Hand-over after the visit to the university's planetary robotics group.

They need a four-wheeled lunar rover prototype for driving trials on Earth, in a hall filled with regolith simulant. Students will drive, service and modify it with hand tools and a plain lathe and drill. They want two a year.

What it must do:
- Carry a 10 kg instrument that bolts down with four M6 screws on 100 x 150 mm and plugs into a 24-pole M16 socket. The instrument takes 9 to 36 V, up to 20 W.
- Drive at 0.4 m/s or more, and climb 15 degrees of loose simulant with the payload.
- Get over rocks 140 mm high, also with two opposite corners raised at once, and keep all four wheels on the ground. Such rocks must also pass underneath.
- Turn round within a 5 m circle. Normal turns should not plough up the test bed.
- Run 1.5 hours on a charge at half the drives' rated torque.
- Give an overview picture from at least 0.9 m up. People grab whatever stands up, so allow 100 N sideways at the top of the tallest part.
- If anything folds, tilts or steers, its end stops must hold 300 N m.

Limits: through a 900 mm door, onto a 1.4 m lift platform, and no more than 90 kg without payload, since four people carry it over the sill. The dust is fine and abrasive: IP54.

Safety: stop buttons at front and rear and a radio stop; no single electrical fault may keep it driving. It must hold on the slope without power, yet be pushable by hand when dead, without opening it.

Price aim: 60,000 euros each, without the instrument.

Our side: a general machine-building shop with turning, milling, sheet work and assembly. Outside suppliers cover castings, forgings, mouldings, extrusions, printed parts, gears, rubber, cutting, coating and circuit boards.

The designer's answer:

**Four wheels on the ground, and turns that don't plough**

The rocks and the turning circle decide the layout, so I start there. A rigid frame on four wheels lifts one of them as soon as another stands on a rock. Rocker arms with a differential would keep them down, but the rover would then either skid round its turns or need steering drives besides the four wheel drives. Skidding is poor at these proportions. With axles 780 mm apart and a mean track of 658 mm, sideways drag acts at 390 mm from the centre and thrust at 329 mm. Turning on the spot would take 390/329 = 1.2 times the drag as thrust, so the wheels spin and dig.

I choose two separate boxes, each with one driven axle, and a joint between them that rolls and yaws. Roll lets each axle follow its own ground. One wheel on a 140 mm rock tilts an axle by asin(140/658) = 12.3 degrees, and opposite corners need 24.6 on the mean track. But where the treads weave inward the track is only 595 mm, and stops at 25 degrees would come at 129 mm of rock. Two axles tilted opposite ways need 2 x asin(140/595) = 27.2 degrees there on firm ground, and 2 x asin(164/595) = 32.0 where the low wheels sink 24 mm, so roll gets 35 degrees each way. Yaw gets 25. The axle centres then run on a radius of 390/tan 12.5° = 1,760 mm, and the outermost wheel corner sweeps a circle of about 4.3 m.

Neither axis has a motor. Different wheel speeds left and right fold the joint, which saves a large steering actuator out of the price. A plunger locks yaw straight, and skid steering remains as a poor fallback. Pitch stays rigid, because a box on one axle would otherwise tip over.

**Wheels and drives**

The wheels are 450 mm across, which puts the belly at 184 mm and the lowest part of the hubs at 225 - 61 = 164 mm. Each wheel is a saddle. Its tread is only 59 to 65 mm wide but weaves in and out twice a turn, and sweeps a band of about 126 mm. A plain wheel of that width would carry roughly twice the rim. Twenty-one slots, 7 mm wide and 18 deep, give the tread edges that bite.

I budget 70 kg as the nominal mass, but adding up the pieces gives about 79 kg, so I calculate with 79 plus payload. The payload sits over the front axle, and a front wheel carries 79/4 + 5 = 24.8 kg, or 243 N. To pivot over the edge of a 140 mm rock without help from the others, it needs 243 N x 0.208 m = 51 N m. On the slope, with a sinkage drag of a quarter of the weight assumed, the four wheels share 444 N, or 25 N m each.

A 24 V brushless motor of 0.48 N m through a 139:1 planetary gearbox at 70% gives 46 N m rated. The peak is 80, so the rock is a short overload. The motor's 2,920 rpm becomes 21 rpm, or 0.49 m/s. Gearbox, motor, brake and encoder are 201 mm long. Two of them end to end set the width of the body at 456 mm.

The gearbox shouldn't carry the wheel. A separate hub has two 6006 bearings 35 mm apart. With the load on the tread's outermost edge, 103 mm beyond the outer bearing, that bearing takes 243 x 138/35 = 960 N. Sideways drag as large as the load adds 243 x 225/35 = 1,560 N; together that is under a third of its 8.3 kN static rating. Torque arrives through a loose, greased spline of 18 x 22 mm, at 24 to 30 MPa at peak, depending on how well the six teeth share it. Dust meets a cone with drain holes, then two labyrinth rings, then a lip seal. The hub's six M6 screws stand outside the cone, so with the wheel off a straight key removes the hub without opening the body.

Solid wheels would break the mass limit. The 21 rim pockets, each about 48 x 31 x 45 mm, take out 3.8 kg a wheel, or 15 kg in all; 79 + 15 is 94 kg. A bonded 1.21 mm skin closes them, flush inside a lip of the tread. At eight wheels a year I mill them from 6061 plate. Sand casting needs a pattern, and walls thicker than my 3 mm. The price is a great deal of swarf.

**The joint**

At 300 N m the roll stops, two lugs at 54 mm radius, take 2.8 kN each. The lugs are 20 mm thick and milled in one piece with the housing; they see about 50 MPa at the root and press their polyurethane sleeves with 6 MPa. Their slots reach 45 mm from the middle of the fork's web and would cut one of 84 mm open, so it is 104 mm wide, like the fork's round part. The same moment reaches the rear body through two 20 mm yaw pins whose bushes are 132 mm apart: 2.3 kN each, about 8 MPa on the polymer. Two short pins instead of one long one leave the middle free for cables.

At the yaw stop the fork's tongue meets pads about 71 mm from the axis, with about 5 MPa on each of two. That moment bends the roll shaft, and its two angular contact bearings, 80 mm apart, take 300/0.08 = 3.75 kN each. The shaft, 50 mm outside and 35 inside, sees 32 MPa. It is 7075; the fork is 6061 and has 23 MPa in its 50 mm waist. The fork is round about the yaw axis, so no gap opens and shuts at the mouth of the box, and felt wipes it.

**Bodies**

Each body has a milled floor, deck, two side plates and two end uprights, screwed together and wrapped in two bent halves of 1.52 mm 5052 sheet. A welded box would distort around the drives' seats and bury the drives. Sheet and plate need no moulds. The mounts for sensors, lamps and antennas are sintered nylon, since their shapes are awkward and only a few are made. Skin screws end in blind holes to keep dust out; the drill's point leaves just under 1 mm of the 8 mm wall, so the drilling jig needs a depth stop.

The overview camera stands on a 50 x 2 mm tube, 550 long. Its base is 1,034 mm above the ground. A 100 N push at the camera's top gives 17 MPa where the tube leaves its foot.

**Power, stopping and cables**

Each body has its own 25.6 V, 15 Ah battery, so no drive current crosses the joint. At half torque a wheel delivers 51 W. With 70% in the gearbox and about 85% in motor and driver, two wheels draw 6.6 A; electronics add up to 3.3 A, and 15 Ah lasts 1.5 hours. Breaker, charge socket and brake release are worked from outside the skin. The spring brakes hold 0.4 x 139 = 56 N m at the wheel, against 13 on the slope. A pull knob on each body lifts its two brakes by Bowden cable.

Two stop channels run through both buttons, both release knobs and the radio stop. Either one drops drive torque, brake supply and drive relay in both bodies. Five cables pass the 35 mm bore of the roll shaft; one ends at the fork's angle sensor, and four hang in a loop across the yaw axis. At 35 degrees of roll and 25 of yaw no slip ring is needed.

**Assembly and service**

Drives go onto the side plates, the frame closes round them, and dressed skins and then hubs follow from outside. The roll unit goes onto the front body. The yaw plates close on the fork, and the rear body is brought up to them. Trays and batteries go in through the hatches, lids next, wheels last. Each lid has 28 M4 screws and two clamps. That makes a battery swap slow, which is why charging is external. The lid's inner end has no screw for 388 mm, so its seal is in doubt.

**Check against the brief**

- Payload: met, 10 kg on four M6 at 100 x 150, with the 24-pole socket. The lid supply gives 25.6 V and 1 A, 25 W. The lid's top is only 2.5 mm thick between its bosses, so jolts with the payload on are to be tested.
- Speed: met without slip, 0.49 m/s against 0.4; 18% slip would use that up, so it has to be measured in simulant.
- Slope: torque met, 25 of 46 N m; grip in loose simulant to be tested.
- Rocks: clearance met on firm ground, 164 mm; missed where the wheels sink more than 24 mm, since a 140 mm rock then touches the hubs. Before the wheels are released for milling, the sinkage has to be measured with a trial wheel under 24.8 kg; beyond 24 mm they must grow in diameter by twice the excess, which costs torque and mass. The model still has the 450 mm wheels. Roll met, with 13.6 of 35 degrees for one wheel and 27.2 for opposite corners on firm ground, or 32.0 where the low wheels sink 24 mm; before the fork is released for milling, the measured sinkage has to confirm that angle. The climb uses 51 of 80 N m peak; grip to be tested.
- Turning: met in geometry, 4.3 m with the joint at its stop. Whether the wheels fold it that far in loose simulant, and how much they plough, to be tested; the joint locks only when straight.
- Running time: 1.5 hours by calculation, without reserve; to be tested. An aged battery falls short, so a larger one has to be chosen before release; the model still has 15 Ah.
- Picture height: met, 1,034 mm. The 100 N push: met in the tube, with about 50 MPa at the lower socket's hole against 240 at yield; foot bond and lid to be tested.
- Stops at 300 N m: the sections worked out here see at most 50 MPa, or about 100 with the notch at the lugs' root, against 240 at yield; the fork's web, where the stop slots leave 7 mm on each side and 5 mm at top and bottom, and the whole joint to be tested.
- Door and platform: met, 781 of 900 mm wide and 1,230 of 1,400 mm long with the joint straight.
- Mass: met by estimate, 79 kg, above my 70 kg budget; to be weighed.
- IP54: to be tested; if the lids leak at the inner end, they need clamps there.
- Stopping and single faults: to be tested, once the boards' circuits, not in the model yet, are analysed fault by fault. Holding on the slope: met by torque. Pushing by hand: provided for, effort to be tested.
- Service by students: screws take plain keys, but the slotted nuts in hubs and roll unit need sockets, and milled pieces can't be remade on a lathe and drill. Tools and spares have to be agreed with the group.
- Price: not costed; to be added up against 60,000 euros before release. Passive joint axes, bought drives and pieces without moulds or patterns serve it; the milled wheels work against it.

design.py (build123d, millimetres) builds the pieces and their assembly, and ends with product, the parts list, where each made piece names the folder of its shop programs. Its other words: bodies: what moves as one, the first standing still; joins: how the copies of a body hold; joints: a tree, each at 0 in the pose drawn; after: joints that move first; holds_by: the pair that keeps a setting, or hand, or load; stops: copies that meet at the end of a range; couples: gears, screws, belts and cables; rolls: how it runs on the floor; cables: drawn only; order: each copy with the way it comes from, and how far; show: about six seconds of the product at work; along: threaded on before the wire is fixed; carries: the load of its use; yearly: how many are made in a year; spec: the ratings, loads, sizes and flows of such a product; drives: what moves each axis; tools: tool points with their payload; unit: two parts of one bought reducer or screw. Part 1 of 4:

FILE: design.py
"""Two-body lunar analogue rover: four driven saddle-shaped wheels, joined by a passive yaw and roll joint."""
import math
from collections import defaultdict

from build123d import *


# ---------------------------------------------------------------- Layout
# A body's frame stands on the ground under its axle, with its outer end toward -x.
WHEEL_R = 225
AXLE_X = 390  # from the yaw axis to each axle
YAW = -19.5
YAW_MAX, ROLL_MAX = 25, 35  # each way
ROLL_Z = 317
WHEEL_TURN = {("front", -1): 29.5, ("front", 1): 296, ("rear", 1): 166, ("rear", -1): 22}
CLEAR = {3: 3.4, 4: 4.5, 5: 5.5, 6: 6.6, 8: 9}
LOOSE = {3: 3.8, 4: 4.8, 5: 6, 6: 7}  # in bent sheet, whose holes stray further
PITCH = {3: 0.5, 4: 0.7, 5: 0.8, 6: 1, 8: 1.25}
SLIP = 0.05  # off the diameter of a spigot
REAM, DOWEL_PLAY = 0.03, 0.1  # a dowel's hole is reamed so much under to hold it, and drilled so much over to slip on
SEAT = 0.01  # on a shaft, under a bearing's inner ring
LEAD = 0.5  # lead-in chamfer
UP = (Align.CENTER, Align.CENTER, Align.MIN)
DOWN = (Align.CENTER, Align.CENTER, Align.MAX)
SIDES, FLIP = (-1, 1), Rot(180, 0, 0)


def ring_of(diameter, count, first=0.0, step=None):
    """Points on a bolt circle."""
    turns = [math.radians(first + k * (step or 360 / count)) for k in range(count)]
    return [(diameter / 2 * math.cos(t), diameter / 2 * math.sin(t)) for t in turns]


def grid(xs, ys):
    return [(x, y) for x in xs for y in ys]


# ---------------------------------------------------------------- Wheel (z outward from the inner hub seat)
HUB_Y, HUB_T = 319, 10
FACE_R, FACE_Z = 450, 11  # the outer face is hollow along x, and straight along y
BACK_RX, BACK_RY, BACK_Z = 1800, 510, -2  # the inner face is a saddle
WHEEL_SKIN, BOND = 1.21, 0.1  # a bonded skin closes the pockets
LIP_R, LIP_H, SKIN_GAP = WHEEL_R - 2.5, WHEEL_SKIN + BOND, 0.5  # the skin lies flush inside a lip of the tread, which centres it and takes the rocks
WINDOW_IN, WINDOW_OUT, WINDOW_CORNER = 96, 185, 7
WIDE_SPOKE, NARROW_SPOKE_IN, NARROW_SPOKE_OUT = 46, 16, 32
SLOTS, SLOT_W, SLOT_DEPTH, SLOT_FIRST = 21, 7, 18, 12
TREAD_WALL, POCKET_WALL, POCKET_FLOOR, WIDE_POCKET_IN, NARROW_POCKET_IN = 6, 3, 2.5, 82, 114
SPIGOT_D, OUTER_SEAT_D, INNER_SEAT_D = 60, 134, 126
WHEEL_BOLTS, WHEEL_DOWELS, DOWEL_D = ring_of(96, 4), ring_of(96, 2, 45), 8
DISC_D, DISC_T, DISC_EDGE = 132, 11, 3
CAP_D, CAP_T, CAP_SEAT_D, CAP_PLUG_D, CAP_SCREWS = 78, 4, 81, 50, ring_of(68, 8)
COLLAR_H = 6

# ---------------------------------------------------------------- Body
OUTER_X, INNER_X, HALF_W, BEVEL = -160, 260, 228, 42
BELLY_Z, DECK_Z = 184, 450
SKIN, SKIN_BEND, SEAM = 1.52, 3, 0.4
RIM_W, RIM_H, FLOOR_T, DECK_T = 8, 15, 2.5, 6
RIM_Z, UNDER_Z = BELLY_Z + RIM_H, DECK_Z - RIM_H
LOW_ROW, HIGH_ROW, ROW_PITCH = 193, 441, 50
END_ROW = [ROW_PITCH * (k + 0.5) for k in range(4)]
SIDE_ROW = [ROW_PITCH * k for k in range(-2, 5)]
BEVEL_ROW, CORNER_SCREW_X = (-18, 18), -80
TIE_POINTS = {"front": [("side", -100, 426)], "rear": [("side", 180, 426), ("inner", 105, 405)]}  # screws to which leads are tied inside
SEAM_Y, OUTER_SEAM, INNER_SEAM, BULKHEAD_SCREW = 10, (215, 267, 320, 370), (220, 414), (75, 405)
POST_W, BULKHEAD_W, JOINT_HOLE = 70, 200, 84
POST_X, BULKHEAD_X = OUTER_X + SKIN + RIM_W / 2, INNER_X - SKIN - RIM_W / 2
SIDE_Y = HALF_W - SKIN - RIM_W / 2
POST_TIES, BULKHEAD_TIES, SIDE_TIES_LOW, SIDE_TIES_HIGH = (-12, 12), (-95, -62, 62, 95), (-56, 56), (-30, 30)
TIE_DEPTH, SKIN_TAP_DEPTH = 12, 5.3  # blind holes, which keep the dust out
IMU_SCREWS = grid((-23, 23), (231, 255))
PLATE_L, PLATE_H, PLATE_Y, PLATE_Z, PORT_T = 82, 52, 138, 257, 4.76
PLATE_SCREWS = grid((-35.5, 35.5), (-20.5, 20.5))
PORT_L, PORT_H, PORT_GASKET_T, PORT_SEAT = 54, 30, 1.5, 1  # behind the front body's cover lies the computer's data socket
PORT_DEPTH, PORT_WALL, PORT_FLANGE_T, PORT_STANDOFF_L = 18, 3, 11, 10
RIGHT, CONTROL_Y, BREAKER_HOLE = {"front": 1, "rear": -1}, 150, 12.2  # each body's right skin carries what is worked by hand, without a tool
CONTROLS = {"front": {"breaker": ("inner", CONTROL_Y, 355), "charge": ("inner", CONTROL_Y, 305), "release": ("inner", CONTROL_Y, 255)},
            "rear": {"breaker": ("outer", -CONTROL_Y, PLATE_Z), "charge": ("outer", -58, 325), "release": ("inner", -CONTROL_Y, 255)}}
RIB_T, BOSS_D, AXLE_GAP, TONGUE_W = 4, 14, 98, 82

# ---------------------------------------------------------------- Lid and deck
LID_X0, LID_X1, LID_HALF, LID_H, LID_BEVEL = -142, 224, 200, 21, 20
LID_TOP = {"front": 2.5, "rear": 4}  # the rear one bears the mast
HATCH_X0, HATCH_X1, HATCH_HALF, HATCH_BEVEL = -132, 214, 182, 14
LID_PITCH, LID_SCREW_Y, LID_SEAT, SCALLOP_W, NOTCH_D, NOTCH_H = 23.5, 194, 10, 11, 8, 3
LID_SCREWS = grid([-112 + LID_PITCH * k for k in range(14)], (-LID_SCREW_Y, LID_SCREW_Y))
GASKET_OFF, GASKET_W, GASKET_T, GROOVE_W, GROOVE_DEPTH = 5, 4, 3, 5, 2
LID_BAR_W, LID_TAP_DEPTH, KNOB_TAP_DEPTH, KNOB_STUD_L = 10, 7.5, 9.5, 35
LID_Z = DECK_Z + LID_H
KNOBS = grid((-149,), (-138, 138))
CLAMP_W, CLAMP_BACK, CLAMP_REACH, CLAMP_LIP = 24, 9, 17, 6
CLAMP_HEEL, CLAMP_RELIEF = 4.5, 1  # it stands on its heel and presses with its lip
STOP_BUTTON, M16_HOLE, TOGGLE, TOGGLE_HOLE, TERMINAL = (-90, 0), 16.2, (-52, -20), 6.2, (190, 0)
PAYLOAD_SOCKET = (135, 104)
PAYLOAD_TAPS, PAYLOAD_BOSS_D, PAYLOAD_BOSS_T, PAYLOAD_TAP_DEPTH = grid((-50, 50), (-75, 75)), 18, 15, 9  # M6 on 100 x 150, over the front axle
LEAD_X, LEAD_Z, LEAD_PITCH = 246, 462.5, 35  # each lead plugs into the lid's edge, and its tail arches over its neighbour and down into the deck
TAIL_D, TAIL_RISE, TAIL_TOP, DECK_GLAND_X, DECK_GLAND_H = 3, 45, 474, 236, 10
LEAD_HOLE, DECK_GLAND_L, LEAD_FLATS, LEAD_NUT_T, LEAD_HEX_T, LEAD_SEAT = 8, 6, 11, 2.5, 2, 5.5  # M8 x 1 sockets and glands
BLUE_LEADS, YELLOW_LEADS, BLACK_LEADS = [LEAD_PITCH * k for k in range(-2, 3)], (-125, 125), (-160, 160)
SHORT_TAILS = (BLUE_LEADS[0], YELLOW_LEADS[1], BLACK_LEADS[0])  # these go one pitch aside and are 42 long, the others one and a half and 59
LEAD_PLUGS = {"Blue lead": (BLUE_LEADS, 12), "Yellow lead": (YELLOW_LEADS, 14), "Black lead": (BLACK_LEADS, 10)}  # places, diameter
MAST_X, MAST_D, MAST_WALL = 120, 50, 2
MAST_L = 550
FOOT_D, FOOT_T, FOOT_H, FOOT_COLLAR_D, FOOT_SPIGOT_D, FOOT_SCREWS = 96, 5, 25, 60, 24, ring_of(78, 4, 45)
FOOT_SET_Z, MAST_SOCKET_Z, LID_BOSS_T = 16, (35, 243), 9
MARKERS = {"front": [(-20, 135, LID_Z), (-152.5, -26, DECK_Z), (224, -210, DECK_Z)], "rear": [(-72, -170, LID_Z)]}

# ---------------------------------------------------------------- Sensors on the skin
BLOCK_Y, BLOCK_W, BLOCK_Z, BLOCK_H, BLOCK_DEPTH, BLOCK_WALL = 139, 82, 373.5, 105, 34, 3
BLOCK_EYES, EYE_D, BLOCK_WINDOW, WINDOW_SIZE = grid((-15, 15), (17.5,)), 14, (0, -27.5), (16, 8)
BLOCK_CHEEK, BLOCK_RELIEF = 8, 3  # the side walls stand out above and below
BLOCK_BOLTS, RANGER_SCREWS, RANGER_Z = grid((0,), (-43, 43)), grid((-31, 31), (-5,)), 23
CAMERA_Z, CAMERA_L, CAMERA_H, CAMERA_DEPTH, CAMERA_BASE = 413, 175, 25, 32, 120
CAMERA_LED, CAMERA_LED_SIZE = (37, 0), (8, 3)  # the window of its status light
CRADLE_T, CRADLE_SHELF, CAMERA_SCREWS, CAMERA_TAP_Z, CAMERA_LEAD = 3, 2, (-18, 18), 14, 50
USB_HOLE, USB_D = 20, 4.5  # passes a moulded USB-A plug, 16 x 8
CORNER_Z0, CORNER_Z1, CORNER_X0, CORNER_X1, CORNER_Y = 368, 428, -180, -120, 241
CORNER_BOLTS, CORNER_LEAD_Z, CORNER_LEADS = (376, 420), 398, {"beacon": 5.5, "lamp": -5.5}
LAMP_Y, LAMP_Z, LAMP_D, LAMP_BODY_D, LAMP_SCREWS = 214, 396, 48, 24, ring_of(40, 4)
BEACON, STEM_D, STEM_FOOT_D, BEACON_Z = (-157, 222), 22, 34, 474
HOLDER_Z0, HOLDER_Z1, HOLDER_W, HOLDER_DEPTH, ANTENNA_OUT = 356, 422, 40, 46, 30
HOLDER_BOLTS, HOLDER_LEAD_Z = (364, 414), 389
ANTENNA_BASE, ANTENNA_L = 85, 480
WIRE_HOLE, WIRE_D = 7, 3

# ---------------------------------------------------------------- Wheel drive (y from the middle of the body)
SIDE_T, SIDE_FOOT_W, SIDE_TOP_W, SIDE_SHOULDER, SIDE_NECK_Z = 10, 146, 76, (66, 40), 70
GEAR_Y = HALF_W - SKIN - SIDE_T
GEAR_D, GEAR_L, GEAR_PILOT_D, GEAR_SHAFT_D, GEAR_SHAFT_L, GEAR_RATIO = 62, 90, 40, 22, 51, 139
GEAR_SCREWS, MOTOR_D, MOTOR_L, BRAKE_D, BRAKE_L, ENCODER_L = ring_of(52, 4, 45), 56, 65, 44, 28, 18
SPLINES, SPLINE_ROOT_D, SPLINE_W, SPLINE_L = 6, 18, 5, 39  # ISO 14, 6 x 18 x 22: 30 MPa on the flanks at the peak torque
SPLINE_PLAY, SPLINE_ROOM = 0.12, 0.3  # on the flanks and on the diameters: it runs in grease, and floats between the gearbox's bearings and the wheel's
PILOT_D, PILOT_DEPTH, PILOT_L, PILOT_PLAY = 68, 5, 6.2, 0.03
HOUSING_SCREWS = ring_of(136, 6, -10, 40)  # outside the labyrinth cone, so that a straight driver reaches them however the shaft stands
HOUSING_D, HOUSING_L, HOUSING_FLANGE_D, HOUSING_FLANGE_T, HOUSING_ROOT_D, HOUSING_ROOT_T = 78, 76.3, 150, 6, 106, 10
WHEEL_BEARING, WHEEL_BEARINGS_Y, WHEEL_SEAL = (30, 55, 13), (246, 281), (35, 50, 7)  # 6006-2RS; ISO 6194 lip seal
FLANGE_D, FLANGE_T, SHAFT_END, SHAFT_THREAD_L, SHAFT_BORE_L, SHAFT_HOLLOW_D = 114, 14, -86, 14, 36, 23.5
WHEEL_NUT_D, WHEEL_NUT_L, NUT_ROOM_D, NUT_ROOM_L = 44, 10.7, 62, 11  # the lock nut stands out into a mouth that takes its socket
MAZE_RINGS, MAZE_W, MAZE_H, MAZE_GAP = (64, 76), 2, 4.5, 0.7  # rings on the housing's nose run in grooves of the shaft's flange
DRAINS, DRAIN_D = ring_of(100, 2, 135), 9  # dust falls out here
WEAR_SLEEVE_T, WEAR_SLEEVE_L, WEAR_SLEEVE_GRIP = 0.28, 10, 0.09
FACE_SEAL_D, FACE_SEAL_GROOVE = 73.5, (2, 1.15)
DRIVER_Z, DRIVER_SIZE, DRIVER_SCREWS = 350, (70, 100, 22), (-55, 55)
RELEASE_LUG, RELEASE_R, RELEASE_TRAVEL, SHEATH_D = (14, 14, 6), 30, 8, 3  # a Bowden cable lifts each brake by hand

# ---------------------------------------------------------------- Central joint (from the crossing of its axes)
WALL_X = AXLE_X - INNER_X
JOINT_HALF_W, JOINT_HALF_H, JOINT_PLATE_T, JOINT_SIDE_T = 58, 87, 12, 3.04
JOINT_IN_W, JOINT_IN_H = JOINT_HALF_W - JOINT_SIDE_T, JOINT_HALF_H - JOINT_PLATE_T
JOINT_FRONT = -5
JOINT_ROW = [21 + 26 * k for k in range(4)]
EAR_W, EAR_H, EAR_T, EAR_SCREWS = 200, 122, 10, grid((-84, 84), (-46, 0, 46))
BACK_X, BACK_BORE, JOINT_TAP_DEPTH, JOINT_POCKET_FLOOR = WALL_X - EAR_T, 76, 8.5, 3
BACK_TIES, BACK_TIE_Z, BACK_TAP_DEPTH, BACK_SINK = (-42, -14, 14, 42), 80, 12.5, (9.5, 5.2)  # M5, which draw the plates' ends against the back
BACK_DOWELS, BACK_DOWEL_D, BACK_DOWEL_IN, BACK_DOWEL_DEPTH = (-28, 28), 6, 8, 8.5  # pressed into the plates, they carry the shear and put the yaw pins in line
BACK_DOWEL_PLAY, BACK_SLOT = 0.02, (7.5, 6.05)  # of each pair one enters a reamed hole and one a slot, which takes up the error of their pitch
LOCK_X, LOCK_D, LOCK_THREAD, SOCKET_AT, SOCKET_SIZE = 66, 8, 12, (58, 28), (18, 18, 23)
SOCKET_SCREWS, SOCKET_HOLE, SOCKET_RECESS = [(-6, -6), (6, 6)], 9, 4  # the socket stands on the plate, and its lead turns inside the plate's pocket
CLIP_SIZE, CLIP_AXIS, POCKET_CLIP_X, BACK_CLIP_Z = (10, 10, 5.5), 3, 86, 45  # two clips keep that lead from the fork
YAW_PIN_D, YAW_BUSH_D, BUSH_L, BUSH_FLANGE_T, PIN_SCREWS = 20, 23, 15, 1.5, ring_of(33, 3, 60)
FORK_HALF_H, FORK_W, FORK_ARM_T, FORK_WEB_T = JOINT_IN_H - BUSH_FLANGE_T - 0.1, 104, 16, 28
FORK_R, FORK_WAIST_W, FORK_WAIST_X, FORK_FILLET = 52, 50, -58, 7  # round about the yaw axis, so that no gap opens or closes at the box's mouth
LOCK_SECTOR_R, TONGUE_OUT, TONGUE_TIP_R = 70, 45, 6  # the lock's pin rides on the sector at every angle; the tongue meets the yaw stops
LEDGE_X, YAW_PAD_L, YAW_PAD_T = 58, 28, 4  # polyurethane pads on ledges of the plates: 5 MPa at the stop
FELT_IN_D, FELT_OUT_D, FELT_T, FELT_GROOVE, WIPER_W, WIPER_T = 76, 92, 5, 3, 10, 3.2
SHROUD_WALL, SHROUD_END, SHROUD_GAP, SHROUD_SCREWS = 2.5, 32, 0.3, grid((-68,), (-14, 14))
STOP_R, STOP_LUG_D, STOP_LUG_L, BUFFER_D, STOP_SLOT_W = 54, 20, 26, 28, 29  # polyurethane tubes on lugs of the roll housing: 6 MPa at the stop
ROLL_FLANGE_D, ROLL_FLANGE_T, ROLL_BARREL_L, ROLL_SCREWS, ROLL_SINK = 136, 12, 114, ring_of(110, 8, 22.5), (11, 6.5)
ROLL_BEARING, ROLL_BEARINGS_Z, ROLL_SEAL = (50, 72, 12), (-105, -25), (70, 85, 8)  # 71910, back to back
ROLL_BORE, ROLL_HEAD_Z, ROLL_END, HEAD_PILOT, HEAD_SCREWS = 35, 16, -129, 2, ring_of(54, 6)
HEAD_DOWEL, HEAD_DOWEL_D, HEAD_DOWEL_DEPTH, READER_SCREWS = (0, 27), 5, 10, ring_of(76, 2, 75, 30)
FORK_X = -WALL_X + ROLL_HEAD_Z - HEAD_PILOT
YAW_SENSOR_SCREWS = grid((-20, 20), (0,))
BUNDLE = {"link": (3.2, -4.3, 5), "safety": (-3.2, -4.3, 5), "switch": (-5.2, 1.7, 4), "stop": (0, 5.5, 4), "sensor": (5.2, 1.7, 3)}  # the joint's cables: y, z, diameter
GLAND_T, GLAND_LAP, GLAND_GRIP = 3, 4, 0.4

# ---------------------------------------------------------------- Battery and electronics
BATTERY_X, BATTERY_SIZE, STRAP_Y, STRAP_W, STRAP_T, STRAP_BEND = -83, (90, 240, 110), 138, 30, 3.04, 4
PAD_T, PAD_SQUEEZE, PAD_L, PAD_Y = 3, 0.9, 40, 98
TRAY_X0, TRAY_X1, TRAY_HALF, TRAY_LIP, SPACER_L = -25, 128, 175, 12, 70
TRAY_Z, TRAY_POSTS = RIM_Z + SPACER_L, grid((45, 118), (-166, 166))
TRAY_TOP = TRAY_Z + SKIN
BOARD_AT, BOARD_SIZE, BOARD_SCREWS, STANDOFF_L = (55, -98), (130, 120, 1.6), grid((-60, 60), (-55, 55)), 8
BOARD_PLUGS = {"battery": (-52, -38), "charge": (-54, -4), "drive 1": (52, -38), "drive 2": (52, -20), "enable 1": (55, 10), "enable 2": (55, 22),
               "switch": (-48, 52), "computer": (-37, 52), "lamp 1": (-27, 52), "lamp 2": (-17, 52), "lid 24 V": (-7, 52), "relay supply": (8, 52),
               "safety": (-36, 22), "stop loop": (-42, 34), "sensors": (44, 52), "lid 5 V": (56, 42)}
SAFETY_AT, SAFETY_SIZE, SAFETY_SCREWS = (18, 0), (80, 70, 22.5), grid((-25, 25), (0,))
SAFETY_PLUGS = {"front": (-10, 10), "rear": (-10, -20), "reset": (-30, 22), "supply": (20, -22)}
COMPUTER_AT, COMPUTER_SIZE, COMPUTER_SCREWS = (55, 88), (120, 100, 42), grid((-45, 45), (-35, 35))
HARNESS_X, HARNESS_SCREWS, SOCKET_H = 100, (-14, 14), 4
BUNDLE_D, TIE_D, TIE_DROP, TIE_W, TIE_T = 16, 19, 1.5, 4.8, 1.3


# ================================================================ Helpers
def broken(points):
    """A turned outline of (diameter, z) or (diameter, z, chamfer), with its chamfers drawn out."""
    out = []
    for k, (d, z, *size) in enumerate(points):
        if not size:
            out.append((d, z))
            continue
        for d2, z2, *_ in (points[k - 1], points[(k + 1) % len(points)]):
            share = size[0] / math.hypot((d2 - d) / 2, z2 - z)
            out.append((d + (d2 - d) * share, z + (z2 - z) * share))
    return out


def half_section(points):
    with BuildSketch(Plane.XZ) as section:
        with BuildLine():
            Polyline([(d / 2, z) for d, z in broken(points)], close=True)
        make_face()
    return section.sketch


def outline(points, radius=0):
    with BuildSketch() as shape:
        with BuildLine():
            Polyline(points, close=True)
        make_face()
        if radius:
            fillet(shape.vertices(), radius)
    return shape.sketch


def bevelled(x0, x1, half, bevel, radius, grow=0.0):
    """A rectangle with four bevelled corners, grown or shrunk all round."""
    x0, x1, half, bevel = x0 - grow, x1 + grow, half + grow, bevel + grow * (2 - math.sqrt(2))
    upper = [(x1, half - bevel), (x1 - bevel, half), (x0 + bevel, half), (x0, half - bevel)]
    return outline(upper + [(x, -y) for x, y in upper[::-1]], radius + grow)


def body_plan(inset):
    return bevelled(OUTER_X, INNER_X, HALF_W, BEVEL, SKIN_BEND + SKIN, -inset)


def hatch_plan(grow=0.0):
    return bevelled(HATCH_X0, HATCH_X1, HATCH_HALF, HATCH_BEVEL, 8, grow)


def at_z(z):
    return Pos(0, 0, z)


def on(points, z=0.0):
    return [Pos(x, y, z) for x, y in points]


def holes(places, d, depth):
    """Holes that run from each place along its -z."""
    with Locations(*places):
        Cylinder(d / 2, depth, align=DOWN, mode=Mode.SUBTRACT)


def lead_ins(places, d):
    """Chamfers the mouths of bores that run from each place along its -z."""
    with Locations(*places):
        Cone(d / 2, d / 2 + LEAD, LEAD, align=DOWN, mode=Mode.SUBTRACT)


def blind_holes(places, d, depth):
    """Tapped holes: the thread at its major diameter, then the tap drill and its point."""
    core = d - PITCH[d]
    shape = revolve(half_section([(0, 0), (d, 0), (d, -depth), (core, -depth), (core, -depth - 2 * PITCH[d]), (0, -depth - 2 * PITCH[d] - 0.3 * core)]), Axis.Z, mode=Mode.PRIVATE)
    with Locations(*places):
        add(shape, mode=Mode.SUBTRACT)


def reamed_holes(places, d, depth):
    """Blind holes for dowels: the lead-in, the reamed length, then the drill and its point."""
    core = round(d - 0.2, 1)
    shape = revolve(half_section([(0, 0), (d + 2 * LEAD, 0), (d, -LEAD), (d, -depth), (core, -depth), (core, -depth - 0.5), (0, -depth - 0.5 - 0.3 * core)]), Axis.Z, mode=Mode.PRIVATE)
    with Locations(*places):
        add(shape, mode=Mode.SUBTRACT)


def annulus(inside, outside):
    with BuildSketch() as band:
        Circle(outside / 2)
        Circle(inside / 2, mode=Mode.SUBTRACT)
    return band.sketch


def facing(origin, normal):
    """A place on an upright face: z along the normal, y up."""
    return Plane(origin, Vector(0, 0, 1).cross(Vector(*normal)), normal).location


def wall(name, along, z, side=1):
    """A place on the outside of the skin. along: y on the ends, x on the sides, from the middle on the bevels."""
    if name in ("outer", "inner"):
        return facing((OUTER_X, along, z), (-1, 0, 0)) if name == "outer" else facing((INNER_X, along, z), (1, 0, 0))
    if name == "side":
        return facing((along, side * HALF_W, z), (0, side, 0))
    x, way = (OUTER_X + BEVEL / 2, -1) if name == "outer bevel" else (INNER_X - BEVEL / 2, 1)
    return facing((x, side * (HALF_W - BEVEL / 2), z), (way, side, 0)) * Pos(along, 0, 0)


def row(z, side):
    """The skin screws of one half at that height; the lower row leaves out the drive."""
    places = [wall(name, side * y, z) for name in ("outer", "inner") for y in END_ROW]
    places += [wall(name, t, z, side) for name in ("outer bevel", "inner bevel") for t in BEVEL_ROW]
    along = [*SIDE_ROW, CORNER_SCREW_X] if z == HIGH_ROW else [x for x in SIDE_ROW if abs(x) > SIDE_FOOT_W / 2]
    return places + [wall("side", x, z, side) for x in along]


def tie_points(body, side):
    return [wall(name, along if name == "side" else side * along, z, side) for name, along, z in TIE_POINTS[body]]


def frame_taps(z):
    """The tapped holes behind a row of skin screws."""
    return [p * Pos(0, 0, -SKIN) for side in SIDES for p in row(z, side)]


def seam(side):
    """The skin screws of one half in the seam post and the bulkhead."""
    return [wall("outer", side * SEAM_Y, z) for z in OUTER_SEAM] + [wall("inner", side * y, z) for y, z in [*grid((SEAM_Y,), INNER_SEAM), BULKHEAD_SCREW]]


def ties(side_xs):
    """Where the floor or the deck is screwed to the uprights."""
    return grid((POST_X,), POST_TIES) + grid((BULKHEAD_X,), BULKHEAD_TIES) + grid(side_xs, (-SIDE_Y, SIDE_Y))


def within(place, points):
    return [place * Pos(x, y) for x, y in points]


# ================================================================ Wheel
def face_z(x):
    return FACE_Z + FACE_R - math.sqrt(FACE_R**2 - x**2)


def back_z(x, y):
    return BACK_Z + BACK_RX - math.sqrt((BACK_RX + BACK_RY - math.sqrt(BACK_RY**2 - y**2)) ** 2 - x**2)


def face_barrel(radius):
    """What lies within that radius of the outer face's axis."""
    return Solid.make_cylinder(radius, 4 * WHEEL_R, Plane((0, -2 * WHEEL_R, FACE_Z + FACE_R), (0, 0, 1), (0, 1, 0)))


def narrow_half(r):
    """Half the width of a narrow spoke at that radius."""
    return (NARROW_SPOKE_IN + (NARROW_SPOKE_OUT - NARROW_SPOKE_IN) * (r - WINDOW_IN) / (WINDOW_OUT - WINDOW_IN)) / 2


def wheel_window():
    """The window between the wide spoke along x and the narrow spoke at 45 degrees."""
    narrow = [(r, -narrow_half(r)) for r in (WHEEL_R, WINDOW_IN / 2)]
    turned = [((r - t) / math.sqrt(2), (r + t) / math.sqrt(2)) for r, t in narrow]
    with BuildSketch() as window:
        Circle(WINDOW_OUT)
        Circle(WINDOW_IN, mode=Mode.SUBTRACT)
        add(outline([(WINDOW_IN / 2, WIDE_SPOKE / 2), (WHEEL_R, WIDE_SPOKE / 2), *turned]), mode=Mode.INTERSECT)
        fillet(window.vertices(), WINDOW_CORNER)
    return window.sketch


def wheel_plan():
    window = wheel_window()
    with BuildSketch() as plan:
        Circle(WHEEL_R)
        with PolarLocations(0, 4):
            add([window, window.mirror(Plane.XZ)], mode=Mode.SUBTRACT)
        with PolarLocations(WHEEL_R, SLOTS, SLOT_FIRST):
            SlotOverall(2 * SLOT_DEPTH, SLOT_W, mode=Mode.SUBTRACT)
    return plan.sketch


def wheel_pockets():
    """Outline and floor height of each pocket: one between two slots, one in each spoke."""
    half, end, side = 180 / SLOTS, WINDOW_OUT - POCKET_WALL, WIDE_SPOKE / 2 - POCKET_WALL
    with BuildSketch() as rim:
        Circle(WHEEL_R - TREAD_WALL)
        Circle(WINDOW_OUT + POCKET_WALL, mode=Mode.SUBTRACT)
        add(outline([((SLOT_W / 2 + POCKET_WALL) / math.sin(math.radians(half)) + r, s * r * math.tan(math.radians(half))) for r, s in ((0, 0), (WHEEL_R, -1), (WHEEL_R, 1))]), mode=Mode.INTERSECT)
        fillet(rim.vertices(), WINDOW_CORNER)
    length = (end - WIDE_POCKET_IN) / 2 + WINDOW_CORNER  # of each of a wide spoke's two steps
    inner, outer = (Pos(r, 0) * outline(grid((-length / 2,), (-side, side)) + grid((length / 2,), (side, -side)), WINDOW_CORNER) for r in (WIDE_POCKET_IN + length / 2, end - length / 2))
    narrow = outline([(r, s * (narrow_half(r) - POCKET_WALL)) for r, s in ((NARROW_POCKET_IN, -1), (end, -1), (end, 1), (NARROW_POCKET_IN, 1))], 6.5)
    faces = [rim.face().rotate(Axis.Z, SLOT_FIRST + (2 * k + 1) * half) for k in range(SLOTS)]
    faces += [spoke.face().rotate(Axis.Z, first + 90 * k) for spoke, first in ((inner, 0), (outer, 0), (narrow, 45)) for k in range(4)]
    return [(f, math.ceil(2 * (max(back_z(p.X, p.Y) for e in f.edges() for p in (e @ 0, e @ 0.5, e @ 1)) + POCKET_FLOOR)) / 2) for f in faces]


def make_wheel():
    reach = WHEEL_R + 5
    with BuildPart() as rebate:
        Cylinder(LIP_R, 100, align=UP)
        add(face_barrel(FACE_R), mode=Mode.INTERSECT)
    with BuildPart() as wheel:
        with BuildSketch(Plane.YZ) as section:
            with BuildLine():
                back = ThreePointArc([(y, back_z(0, y)) for y in (-reach, 0, reach)])
                Polyline(back @ 1, (reach, 2 * face_z(reach)), (-reach, 2 * face_z(reach)), back @ 0)
            make_face()
        swing = Axis((0, 0, BACK_Z + BACK_RX), (0, 1, 0))
        revolve(section.sketch.rotate(swing, -10), swing, 20)
        extrude(wheel_plan(), 100, both=True, mode=Mode.INTERSECT)
        add(face_barrel(FACE_R - LIP_H), mode=Mode.SUBTRACT)
        add(rebate.part, mode=Mode.SUBTRACT)
        add([Solid.extrude(f.moved(Pos(0, 0, floor)), (0, 0, 150)) for f, floor in wheel_pockets()], mode=Mode.SUBTRACT)
        holes([Pos(0, 0, 3 * HUB_T)], OUTER_SEAT_D, 2 * HUB_T)
        holes([Pos()], INNER_SEAT_D, 2 * HUB_T)
        holes([Pos(0, 0, HUB_T)], SPIGOT_D, HUB_T)
        lead_ins([FLIP], SPIGOT_D)
        holes(on(WHEEL_BOLTS, HUB_T), CLEAR[8], HUB_T)
        holes(on(WHEEL_DOWELS, HUB_T), DOWEL_D + DOWEL_PLAY, HUB_T)
    return wheel.part


def make_wheel_skin():
    with BuildPart() as form:
        extrude(wheel_plan(), 100)
        Cylinder(LIP_R - SKIN_GAP, 100, align=UP, mode=Mode.INTERSECT)
        add(face_barrel(FACE_R - BOND), mode=Mode.INTERSECT)
        holes([Pos(0, 0, 100)], OUTER_SEAT_D + 1, 100)
    with BuildPart() as skin:
        thicken(form.faces().filter_by(GeomType.CYLINDER).sort_by(SortBy.AREA)[-1], -WHEEL_SKIN)
    return skin.part


# Turned pieces: OUT runs down the outside, IN comes back up the bore; (diameter, z, chamfer).
DISC_OUT = [(DISC_D, DISC_T), (DISC_D, 0, LEAD)]
DISC_IN = [(SPIGOT_D, 0, LEAD), (SPIGOT_D, DISC_T - CAP_T), (CAP_SEAT_D, DISC_T - CAP_T), (CAP_SEAT_D, DISC_T, LEAD)]


def make_hub_disc():
    with BuildPart() as disc:
        revolve(half_section(DISC_OUT + DISC_IN), Axis.Z)
        fillet(disc.edges().group_by(Axis.Z)[-1].sort_by(SortBy.RADIUS)[-1], DISC_EDGE)
        holes(on(WHEEL_BOLTS, DISC_T), CLEAR[8], DISC_T)
        holes(on(CAP_SCREWS, DISC_T), 3, DISC_T)
    return disc.part


CAP_GROOVE = (46.8, -6.65, -4)  # for an O-ring 46 x 2
CAP_OUT = [(CAP_D, CAP_T, LEAD), (CAP_D, 0), (CAP_PLUG_D - 0.1, 0), (CAP_PLUG_D - 0.1, CAP_GROOVE[2]), (CAP_GROOVE[0], CAP_GROOVE[2]),
           (CAP_GROOVE[0], CAP_GROOVE[1]), (CAP_PLUG_D - 0.1, CAP_GROOVE[1]), (CAP_PLUG_D - 0.1, -9, LEAD)]
CAP_SINK_D = 6.9


def make_hub_cap():
    with BuildPart() as cap:
        revolve(half_section(CAP_OUT + [(0, -9), (0, CAP_T)]), Axis.Z)
        with Locations(*on(CAP_SCREWS, CAP_T)):
            CounterSinkHole(CLEAR[3] / 2, CAP_SINK_D / 2, CAP_T, 90)
    return cap.part


def sleeve(bore, outside, length, edge=0.3):
    return [(outside, length, edge), (outside, 0, edge)], [(bore, 0), (bore, length)]


def make_turned(out, inside):
    with BuildPart() as piece:
        revolve(half_section(out + inside), Axis.Z)
    return piece.part


SCREW_COLLAR = sleeve(8.4, 13.5, COLLAR_H)
SPACER_Y = WHEEL_BEARINGS_Y[0] + WHEEL_BEARING[2]
INNER_SPACER = sleeve(WHEEL_BEARING[0] + 0.1, 36, WHEEL_BEARINGS_Y[1] - SPACER_Y)
OUTER_SPACER = sleeve(50, WHEEL_BEARING[1] - 0.1, WHEEL_BEARINGS_Y[1] - SPACER_Y)
ROLL_SPACER_L = ROLL_BEARINGS_Z[1] - ROLL_BEARINGS_Z[0] - ROLL_BEARING[2]  # the two are lapped together to one length, so the matched bearings keep their own preload
ROLL_SPACER = sleeve(67, ROLL_BEARING[1] - 0.1, ROLL_SPACER_L)
ROLL_INNER_SPACER = sleeve(ROLL_BEARING[0] + 0.1, 57, ROLL_SPACER_L)  # it takes the nut's force past the balls
LABYRINTH = ([(122, -1, LEAD), (122, -FLANGE_T), (85, -50)],
             [(HOUSING_D + 2, -50), (HOUSING_D + 2, -46), (110, -FLANGE_T), (FLANGE_D + BOND, -FLANGE_T), (FLANGE_D + BOND, -1, LEAD)])


def make_screw_collar():
    return make_turned(*SCREW_COLLAR)


def make_inner_spacer():
    return make_turned(*INNER_SPACER)


def make_outer_spacer():
    return make_turned(*OUTER_SPACER)


def make_roll_spacer():
    return make_turned(*ROLL_SPACER)


def make_roll_inner_spacer():
    return make_turned(*ROLL_INNER_SPACER)


def make_labyrinth_cone():
    with BuildPart() as cone:
        revolve(half_section(LABYRINTH[0] + LABYRINTH[1]), Axis.Z)
        holes(on(DRAINS, -FLANGE_T), DRAIN_D, HOUSING_L)
    return cone.part


# ================================================================ Wheel drive
SHOULDER_Y = WHEEL_BEARINGS_Y[1] + WHEEL_BEARING[2]
SHAFT_OUT = [(SPIGOT_D - SLIP, HUB_T + 6, 1), (SPIGOT_D - SLIP, 0), (FLANGE_D, 0, LEAD), (FLANGE_D, -FLANGE_T, LEAD), (WHEEL_SEAL[0], -FLANGE_T),
             (WHEEL_SEAL[0], SHOULDER_Y - HUB_Y, LEAD), (WHEEL_BEARING[0] + SEAT, SHOULDER_Y - HUB_Y), (WHEEL_BEARING[0] + SEAT, SHAFT_END, 1)]
SHAFT_IN = [(SPLINE_ROOT_D + SPLINE_ROOM, SHAFT_END, 2.5), (SPLINE_ROOT_D + SPLINE_ROOM, SHAFT_END + SHAFT_BORE_L), (SHAFT_HOLLOW_D, SHAFT_END + SHAFT_BORE_L),
            (SHAFT_HOLLOW_D, 4), (CAP_PLUG_D, 4), (CAP_PLUG_D, HUB_T + 6, 1)]
MAZE_GROOVES = [(d - MAZE_W - 2 * MAZE_GAP, d + MAZE_W + 2 * MAZE_GAP) for d in MAZE_RINGS]
NOSE_GROOVE = (MAZE_RINGS[0] + MAZE_W, MAZE_RINGS[1] - MAZE_W)


def spline_teeth(outside, width):
    with BuildSketch() as teeth:
        with PolarLocations(outside / 4, SPLINES):
            Rectangle(outside / 2, width)
    return teeth.sketch


def make_wheel_shaft():
    with BuildPart() as shaft:
        revolve(half_section(SHAFT_OUT + SHAFT_IN), Axis.Z)
        holes(on(WHEEL_BOLTS), 8, FLANGE_T)
        holes(on(WHEEL_DOWELS), DOWEL_D - REAM, FLANGE_T)
        holes(on(DRAINS), DRAIN_D, FLANGE_T)
        extrude(Pos(0, 0, SHAFT_END) * spline_teeth(GEAR_SHAFT_D + SPLINE_ROOM, SPLINE_W + SPLINE_PLAY), SHAFT_BORE_L, dir=(0, 0, 1), mode=Mode.SUBTRACT)
        for groove in MAZE_GROOVES:
            extrude(Pos(0, 0, -FLANGE_T) * annulus(*groove), MAZE_H, dir=(0, 0, 1), mode=Mode.SUBTRACT)
    return shaft.part


HOUSING_GROOVE = (58, WHEEL_BEARINGS_Y[0] - HALF_W - 2.15, WHEEL_BEARINGS_Y[0] - HALF_W)  # DIN 472, 55 x 2
HOUSING_FLAT, NOSE_Z = WHEEL_R - BELLY_Z, HOUSING_L + MAZE_H
HOUSING_OUT = [(HOUSING_D, NOSE_Z, 0.3), (HOUSING_D, HOUSING_ROOT_T), (HOUSING_ROOT_D, HOUSING_FLANGE_T), (HOUSING_FLANGE_D, HOUSING_FLANGE_T, 1), (HOUSING_FLANGE_D, 0),
               (PILOT_D - PILOT_PLAY, 0), (PILOT_D - PILOT_PLAY, -PILOT_L, LEAD)]
HOUSING_IN = [(NUT_ROOM_D, -PILOT_L), (NUT_ROOM_D, NUT_ROOM_L), (WHEEL_BEARING[1], NUT_ROOM_L, 1), (WHEEL_BEARING[1], HOUSING_GROOVE[1]), HOUSING_GROOVE[:2], HOUSING_GROOVE[::2],
              (WHEEL_BEARING[1], HOUSING_GROOVE[2]), (WHEEL_BEARING[1], SHOULDER_Y - HALF_W), (WHEEL_SEAL[1], SHOULDER_Y - HALF_W), (WHEEL_SEAL[1], HOUSING_L, LEAD),
              (MAZE_RINGS[0] - MAZE_W, HOUSING_L), (MAZE_RINGS[0] - MAZE_W, NOSE_Z, 0.3)]


def make_drive_housing():
    with BuildPart() as housing:
        revolve(half_section(HOUSING_OUT + HOUSING_IN), Axis.Z)
        with Locations((0, -HOUSING_FLAT - 20, 0)):
            Box(HOUSING_FLANGE_D, 40, HOUSING_ROOT_T, align=UP, mode=Mode.SUBTRACT)
        holes(on(HOUSING_SCREWS, HOUSING_FLANGE_T), CLEAR[6], HOUSING_FLANGE_T)
        extrude(Pos(0, 0, HOUSING_L) * annulus(*NOSE_GROOVE), MAZE_H, dir=(0, 0, 1), mode=Mode.SUBTRACT)
        with BuildSketch():  # O-ring groove
            Circle((FACE_SEAL_D + FACE_SEAL_GROOVE[0]) / 2)
            Circle((FACE_SEAL_D - FACE_SEAL_GROOVE[0]) / 2, mode=Mode.SUBTRACT)
        extrude(amount=FACE_SEAL_GROOVE[1], mode=Mode.SUBTRACT)
    return housing.part


SIDE_LOW, SIDE_HIGH = RIM_Z - WHEEL_R, UNDER_Z - WHEEL_R
SIDE_TAPS = [Pos(x, SIDE_LOW, SIDE_T - RIM_W / 2) * Rot(90, 0, 0) for x in SIDE_TIES_LOW] + [Pos(x, SIDE_HIGH, SIDE_T - RIM_W / 2) * Rot(-90, 0, 0) for x in SIDE_TIES_HIGH]
DRIVER_TAPS = [(0, DRIVER_Z - WHEEL_R + z) for z in DRIVER_SCREWS]
SIDE_POCKET, SIDE_ARC_R, SIDE_ARC_W, SIDE_POCKET_DEPTH = (56, 92), 52, 16, 7.5


def side_pockets():
    with BuildSketch() as pockets:
        with Locations((0, DRIVER_Z - WHEEL_R)):
            RectangleRounded(*SIDE_POCKET, 8)
        SlotArc(Edge.make_circle(SIDE_ARC_R, start_angle=10, end_angle=170), SIDE_ARC_W)
    return pockets.sketch


def make_side_plate():  # origin on the axle, on the inner face
    tongue, dip = TONGUE_W / 2, BELLY_Z + FLOOR_T + 1 - WHEEL_R
    right = [(tongue, dip), (tongue, SIDE_LOW), (SIDE_FOOT_W / 2, SIDE_LOW), (SIDE_FOOT_W / 2, 0), SIDE_SHOULDER, (SIDE_TOP_W / 2, SIDE_NECK_Z), (SIDE_TOP_W / 2, SIDE_HIGH)]
    with BuildPart() as plate:
        extrude(outline(right + [(-x, y) for x, y in right[::-1]]), SIDE_T, dir=(0, 0, 1))
        upright = plate.edges().filter_by(Axis.Z)
        fillet([e for e in upright if abs(e.center().Y - SIDE_NECK_Z) < 1], 20)
        fillet([e for e in plate.edges().filter_by(Axis.Z) if abs(e.center().Y - SIDE_LOW) < 1 and abs(e.center().X) < tongue + 1], 3.5)
        extrude(Pos(0, 0, SIDE_T) * side_pockets(), SIDE_POCKET_DEPTH, dir=(0, 0, -1), mode=Mode.SUBTRACT)
        holes([Pos(0, 0, SIDE_T)], PILOT_D, PILOT_DEPTH)
        holes([Pos(0, 0, SIDE_T)], GEAR_PILOT_D, SIDE_T)
        lead_ins([Pos(0, 0, SIDE_T)], PILOT_D)
        lead_ins([FLIP], GEAR_PILOT_D)
        holes(on(GEAR_SCREWS, SIDE_T), CLEAR[5], SIDE_T)
        holes(on(HOUSING_SCREWS, SIDE_T), 6, SIDE_T)
        holes(on(DRIVER_TAPS, SIDE_T), 4, SIDE_T)
        blind_holes(SIDE_TAPS, 4, TIE_DEPTH)
    return plate.part


# ================================================================ Body
STRAP_FEET = grid((BATTERY_X,), (-STRAP_Y, STRAP_Y))
FLOOR_TAP_DEPTH = 9


def floor_pockets():
    """The floor's bays: ribs fence the battery in and carry the tray's bosses."""
    fence_x, fence_y = BATTERY_SIZE[0] / 2 + RIB_T / 2 + 0.5, BATTERY_SIZE[1] / 2 + RIB_T / 2 + 0.5
    with BuildSketch() as bays:
        add(bevelled(OUTER_X, INNER_X, HALF_W, BEVEL, 16, -SKIN - RIM_W))
        with Locations(*grid((BATTERY_X - fence_x, BATTERY_X + fence_x, *sorted({x for x, _ in TRAY_POSTS})), (0,))):
            Rectangle(RIB_T, 2 * HALF_W, mode=Mode.SUBTRACT)
        with Locations(*grid((BATTERY_X,), (-fence_y, fence_y))):
            Rectangle(2 * fence_x, RIB_T, mode=Mode.SUBTRACT)
        with Locations(*TRAY_POSTS):
            Circle(BOSS_D / 2, mode=Mode.SUBTRACT)
        with Locations(*[(x, y - math.copysign(5, y)) for x, y in STRAP_FEET]):
            RectangleRounded(BOSS_D, 24, 3, mode=Mode.SUBTRACT)
    return bays.sketch


def reachable(sketch, radius):
    """What a cutter of that radius can clear."""
    return Sketch([Face(w) for f in sketch.faces() for w in [f.outer_wire().offset_2d(-radius).offset_2d(radius)]])


def make_floor():
    with BuildPart() as floor:
        extrude(Pos(0, 0, BELLY_Z) * body_plan(SKIN), RIM_H, dir=(0, 0, 1))
        extrude(Pos(0, 0, BELLY_Z + FLOOR_T) * reachable(floor_pockets(), 3.5), RIM_H, dir=(0, 0, 1), mode=Mode.SUBTRACT)
        with Locations(*on(grid((0,), (-SIDE_Y, SIDE_Y)), BELLY_Z + FLOOR_T)):
            Box(AXLE_GAP, 40, RIM_H, align=UP, mode=Mode.SUBTRACT)
        holes(on(ties(SIDE_TIES_LOW), RIM_Z), CLEAR[4], RIM_H)
        blind_holes(on(TRAY_POSTS + STRAP_FEET, RIM_Z), 4, FLOOR_TAP_DEPTH)
        blind_holes(frame_taps(LOW_ROW), 3, SKIN_TAP_DEPTH)
    return floor.part


LEADS = {y: piece for piece, (ys, _) in LEAD_PLUGS.items() for y in ys}
LEAD_HOLES = {y: (DECK_GLAND_X, y - LEAD_PITCH * (1 if y in SHORT_TAILS else 1.5)) for y in LEADS}


def make_deck():
    with BuildPart() as deck:
        extrude(Pos(0, 0, UNDER_Z) * body_plan(SKIN), RIM_H, dir=(0, 0, 1))
        with BuildSketch(mode=Mode.PRIVATE) as room:
            add(bevelled(OUTER_X, INNER_X, HALF_W, BEVEL, 16, -SKIN - RIM_W))
            with Locations(*KNOBS, LEAD_HOLES[BLACK_LEADS[0]]):
                Circle(BOSS_D / 2, mode=Mode.SUBTRACT)
        extrude(Pos(0, 0, UNDER_Z) * reachable(room.sketch, 6.5), RIM_H - DECK_T, dir=(0, 0, 1), mode=Mode.SUBTRACT)
        with BuildSketch(Plane.XY.offset(UNDER_Z)):  # bars for the lid's screws
            first, last = LID_SCREWS[0][0], LID_SCREWS[-1][0]
            with Locations(*grid(((first + last) / 2,), (-LID_SCREW_Y, LID_SCREW_Y))):
                SlotCenterToCenter(last - first, LID_BAR_W)
        extrude(amount=RIM_H)
        extrude(Pos(0, 0, UNDER_Z) * hatch_plan(), RIM_H, dir=(0, 0, 1), mode=Mode.SUBTRACT)
        holes(on(ties(SIDE_TIES_HIGH), DECK_Z), CLEAR[4], RIM_H)
        blind_holes(on(LID_SCREWS, DECK_Z), 4, LID_TAP_DEPTH)
        blind_holes(on(KNOBS, DECK_Z), 5, KNOB_TAP_DEPTH)
        holes(on(LEAD_HOLES.values(), DECK_Z), LEAD_HOLE, RIM_H)
        blind_holes(frame_taps(HIGH_ROW), 3, SKIN_TAP_DEPTH)
    return deck.part


def edge_taps(ys):
    """Holes in the lower and upper edge of an upright that is drawn flat, with y as the body's z."""
    return [Pos(y, z, RIM_W / 2) * Rot(turn, 0, 0) for z, turn in ((RIM_Z, 90), (UNDER_Z, -90)) for y in ys]


POST_TAPS, POST_BOLTS = grid((-SEAM_Y, SEAM_Y), OUTER_SEAM), grid(CAMERA_SCREWS, (CAMERA_Z,))
POST_WAIST = 40


def make_seam_post():
    with BuildPart() as post:
        with Locations((0, (RIM_Z + UNDER_Z) / 2)):
            Box(POST_W, UNDER_Z - RIM_Z, RIM_W, align=UP)
        with BuildSketch():
            with Locations(*grid((-POST_W / 2, POST_W / 2), (335,))):
                RectangleRounded(POST_W - POST_WAIST, 126, 10)
        extrude(amount=RIM_W, mode=Mode.SUBTRACT)
        blind_holes(on(POST_TAPS, RIM_W), 3, SKIN_TAP_DEPTH)
        holes(on(IMU_SCREWS, RIM_W), CLEAR[5], RIM_W)
        holes(on(POST_BOLTS, RIM_W), 3, RIM_W)
        blind_holes(edge_taps(POST_TIES), 4, TIE_DEPTH)
    return post.part

BULKHEAD_TAPS = grid((-SEAM_Y, SEAM_Y), INNER_SEAM) + grid((-BULKHEAD_SCREW[0], BULKHEAD_SCREW[0]), BULKHEAD_SCREW[1:])


def about_roll(points):
    return [(x, y + ROLL_Z) for x, y in points]


def make_bulkhead():  # one pattern for the roll housing, one for the joint's back
    with BuildPart() as bulkhead:
        with Locations((0, ROLL_Z)):
            Box(BULKHEAD_W, UNDER_Z - RIM_Z, RIM_W, align=UP)
        with BuildSketch():
            with Locations(*about_roll(grid((-44, 44), (-82, 82)))):
                RectangleRounded(50, 38, 10)
        extrude(amount=RIM_W, mode=Mode.SUBTRACT)
        holes([Pos(0, ROLL_Z, RIM_W)], JOINT_HOLE, RIM_W)
        lead_ins([Pos(0, ROLL_Z, RIM_W)], JOINT_HOLE)
        holes(on(about_roll(ROLL_SCREWS + EAR_SCREWS), RIM_W), 6, RIM_W)
        blind_holes(on(BULKHEAD_TAPS, RIM_W), 3, SKIN_TAP_DEPTH)
        blind_holes(edge_taps(BULKHEAD_TIES), 4, TIE_DEPTH)
    return bulkhead.part


def corner_lead(name, side):
    return wall("outer bevel", 2 * side, CORNER_LEAD_Z + CORNER_LEADS[name], side)


def wire_holes(body, side):
    """Where the leads of range sensor, corner and antenna pass one half of the skin."""
    places = [wall("outer", side * BLOCK_Y, BLOCK_Z), *[corner_lead(name, side) for name in CORNER_LEADS]]
    return places + [wall("inner bevel", 0, HOLDER_LEAD_Z, side)] * (body == "rear")


PORT, NAME_PLATE = (wall("outer", side * PLATE_Y, PLATE_Z) for side in SIDES)
RESET_BUTTON, CAMERA_WAY = NAME_PLATE, wall("outer", CAMERA_LEAD, CAMERA_Z)  # the button is on the rear body
CLINCH_HOLE = 4.2


def control(body, name):
    return wall(*CONTROLS[body][name])


def skin_half(body, side):
    """Half a body's skin, from the seam in the outer end round to the seam in the inner end."""
    axle, joint, block = wall("side", 0, WHEEL_R, side), wall("inner", 0, ROLL_Z), wall("outer", side * BLOCK_Y, BLOCK_Z)
    cuts = [(row(LOW_ROW, side) + row(HIGH_ROW, side) + seam(side) + [wall("outer", y, CAMERA_Z) for y in CAMERA_SCREWS], LOOSE[3]),
            (within(block, BLOCK_BOLTS) + [wall("outer bevel", 0, z, side) for z in CORNER_BOLTS], LOOSE[4]),
            ([wall("outer", y, z) for y, z in IMU_SCREWS], LOOSE[5]),
            (within(axle, HOUSING_SCREWS) + within(joint, ROLL_SCREWS if body == "front" else EAR_SCREWS), LOOSE[6]),
            (wire_holes(body, side), WIRE_HOLE), (tie_points(body, side), CLINCH_HOLE),
            ([axle], PILOT_D + 1), ([joint], JOINT_HOLE + 1)]
    if side > 0:
        cuts += [([CAMERA_WAY], USB_HOLE)] + [([RESET_BUTTON], M16_HOLE)] * (body == "rear")
    if side == RIGHT[body]:
        cuts += [([control(body, "breaker")], BREAKER_HOLE), ([control(body, "charge"), control(body, "release")], M16_HOLE)]
    if body == "front":
        cuts += [(within(PORT if side < 0 else NAME_PLATE, PLATE_SCREWS), CLINCH_HOLE)]
    else:
        cuts += [([wall("inner bevel", 0, z, side) for z in HOLDER_BOLTS], LOOSE[4])]
    with BuildPart() as skin:
        with BuildSketch(Plane.XY.offset(BELLY_Z)):
            add(body_plan(0))
            add(body_plan(SKIN), mode=Mode.SUBTRACT)
            with Locations((0, side * (HALF_W + SEAM))):
                Rectangle(4 * INNER_X, 2 * HALF_W, mode=Mode.INTERSECT)
        extrude(amount=DECK_Z - BELLY_Z, dir=(0, 0, 1))
        for places, d in cuts:
            holes(places, d, SKIN)
        if body == "front" and side < 0:
            with BuildSketch(PORT):
                RectangleRounded(PORT_L, PORT_H, 4)
            extrude(amount=-SKIN, mode=Mode.SUBTRACT)
    return skin.part


def make_front_left_skin():
    return skin_half("front", -1)


def make_front_right_skin():
    return skin_half("front", 1)


def make_rear_left_skin():
    return skin_half("rear", 1)


def make_rear_right_skin():
    return skin_half("rear", -1)


def face_plate(thickness):
    with BuildPart() as plate:
        with BuildSketch():
            RectangleRounded(PLATE_L, PLATE_H, 4)
            with Locations(*PLATE_SCREWS):
                Circle(LOOSE[3] / 2, mode=Mode.SUBTRACT)
        extrude(amount=thickness)
    return plate.part


def make_port_cover():
    return face_plate(PORT_T)


def make_port_gasket():
    with BuildPart() as gasket:
        add(face_plate(PORT_GASKET_T))
        with BuildSketch():
            RectangleRounded(PORT_L, PORT_H, 4)
        extrude(amount=PORT_GASKET_T, mode=Mode.SUBTRACT)
    return gasket.part


PORT_BACK = -PORT_DEPTH - PORT_WALL


def make_port_box():  # z out from the skin's inner face
    with BuildPart() as cup:
        with BuildSketch():
            RectangleRounded(PLATE_L, PLATE_H, 4)
        extrude(amount=-PORT_FLANGE_T)
        with BuildSketch():
            RectangleRounded(PORT_L + 2 * PORT_WALL, PORT_H + 2 * PORT_WALL, 4 + PORT_WALL)
        extrude(amount=PORT_BACK)
        with BuildSketch():
            RectangleRounded(PORT_L, PORT_H, 4)
        extrude(amount=-PORT_DEPTH, mode=Mode.SUBTRACT)
        holes(on(PLATE_SCREWS), CLINCH_HOLE + 0.6, PORT_STANDOFF_L - SKIN + 0.2)
        holes(on(PLATE_SCREWS), LOOSE[3], PORT_FLANGE_T)
        holes([Pos()], M16_HOLE + 0.3, -PORT_BACK)
    return cup.part


def make_name_plate():
    return face_plate(SKIN)


# ================================================================ Lids (z from the deck)
LID_LEADS = [facing((LID_X1, y, LEAD_Z - DECK_Z), (1, 0, 0)) for y in LEADS]
MAST_TAPS = [(MAST_X + x, y) for x, y in FOOT_SCREWS]
LID_NOTCHES = [(x + LID_PITCH / 2, math.copysign(LID_HALF, y)) for x, y in LID_SCREWS[:-2]]


def lid(body):
    with BuildPart() as cover:
        extrude(bevelled(LID_X0, LID_X1, LID_HALF, LID_BEVEL, 6), LID_H, dir=(0, 0, 1))
        extrude(hatch_plan(), LID_H - LID_TOP[body], dir=(0, 0, 1), mode=Mode.SUBTRACT)
        extrude(hatch_plan(GASKET_OFF + GROOVE_W / 2) - hatch_plan(GASKET_OFF - GROOVE_W / 2), GROOVE_DEPTH, dir=(0, 0, 1), mode=Mode.SUBTRACT)
        with BuildSketch(Plane.XY.offset(LID_SEAT)):
            with Locations(*[(x, y + math.copysign(SCALLOP_W, y)) for x, y in LID_SCREWS]):
                SlotCenterToCenter(2 * SCALLOP_W, SCALLOP_W, rotation=90)
        extrude(amount=LID_H, mode=Mode.SUBTRACT)
        holes(on(LID_NOTCHES, NOTCH_H), NOTCH_D, NOTCH_H)
        holes(on(LID_SCREWS, LID_SEAT), CLEAR[4], LID_SEAT)
        holes(LID_LEADS, LEAD_HOLE, LID_X1 - HATCH_X1 + 1)
        holes(on([STOP_BUTTON], LID_H), M16_HOLE, LID_TOP[body])
        if body == "rear":
            with Locations((MAST_X, 0, LID_H)):  # a boss under the mast
                Cylinder(FOOT_D / 2, LID_BOSS_T, align=DOWN)
            holes([Pos(MAST_X, 0, LID_H)], FOOT_SPIGOT_D, LID_BOSS_T)
            lead_ins([Pos(MAST_X, 0, LID_H)], FOOT_SPIGOT_D)
            holes(on(MAST_TAPS, LID_H), 5, LID_BOSS_T)
            holes(on([TOGGLE], LID_H), TOGGLE_HOLE, LID_TOP[body])
        else:
            with Locations(*on(PAYLOAD_TAPS, LID_H)):
                Cylinder(PAYLOAD_BOSS_D / 2, PAYLOAD_BOSS_T, align=DOWN)
            blind_holes(on(PAYLOAD_TAPS, LID_H), 6, PAYLOAD_TAP_DEPTH)
            holes(on([PAYLOAD_SOCKET], LID_H), M16_HOLE, LID_TOP[body])
    return cover.part


def make_front_lid():
    return lid("front")


def make_rear_lid():
    return lid("rear")


def make_lid_gasket():
    with BuildPart() as gasket:
        extrude(hatch_plan(GASKET_OFF + GASKET_W / 2) - hatch_plan(GASKET_OFF - GASKET_W / 2), GASKET_T, dir=(0, 0, 1))
    return gasket.part


CLAMP_STEP = LID_X0 - KNOBS[0][0] - 0.5


def make_lid_clamp():  # origin under the knob
    with BuildPart() as clamp:
        with BuildSketch():
            with Locations(((CLAMP_REACH - CLAMP_BACK) / 2, 0)):
                RectangleRounded(CLAMP_REACH + CLAMP_BACK, CLAMP_W, 2)
        extrude(amount=LID_H + CLAMP_LIP)
        with Locations((CLAMP_STEP + CLAMP_REACH / 2, 0, 0)):
            Box(CLAMP_REACH, CLAMP_W, LID_H, align=UP, mode=Mode.SUBTRACT)
        with Locations((CLAMP_HEEL - CLAMP_BACK + CLAMP_REACH / 2, 0, 0)):
            Box(CLAMP_REACH, CLAMP_W, CLAMP_RELIEF, align=UP, mode=Mode.SUBTRACT)
        holes([Pos(0, 0, LID_H + CLAMP_LIP)], CLEAR[5], LID_H + CLAMP_LIP)
    return clamp.part


TUBE_PLAY, SMA_D, SMA_HOLE = 0.3, 6.35, 6.5  # round the drawn tube, filled with epoxy; SMA, 1/4-36 UNS
FOOT_OUT = [(FOOT_COLLAR_D, FOOT_H, 1), (FOOT_COLLAR_D, FOOT_T), (FOOT_D, FOOT_T, 1), (FOOT_D, 0), (FOOT_SPIGOT_D - SLIP, 0), (FOOT_SPIGOT_D - SLIP, -6, LEAD)]
FOOT_IN = [(18, -6), (18, FOOT_T), (MAST_D + TUBE_PLAY, FOOT_T), (MAST_D + TUBE_PLAY, FOOT_H, LEAD)]
FOOT_SETS = [facing((0, s * FOOT_COLLAR_D / 2, FOOT_SET_Z), (0, s, 0)) for s in SIDES]
MAST_PINS, MAST_PIN_HOLE = [facing((0, s * MAST_D / 2, FOOT_SET_Z - FOOT_T), (0, s, 0)) for s in SIDES], 5.1
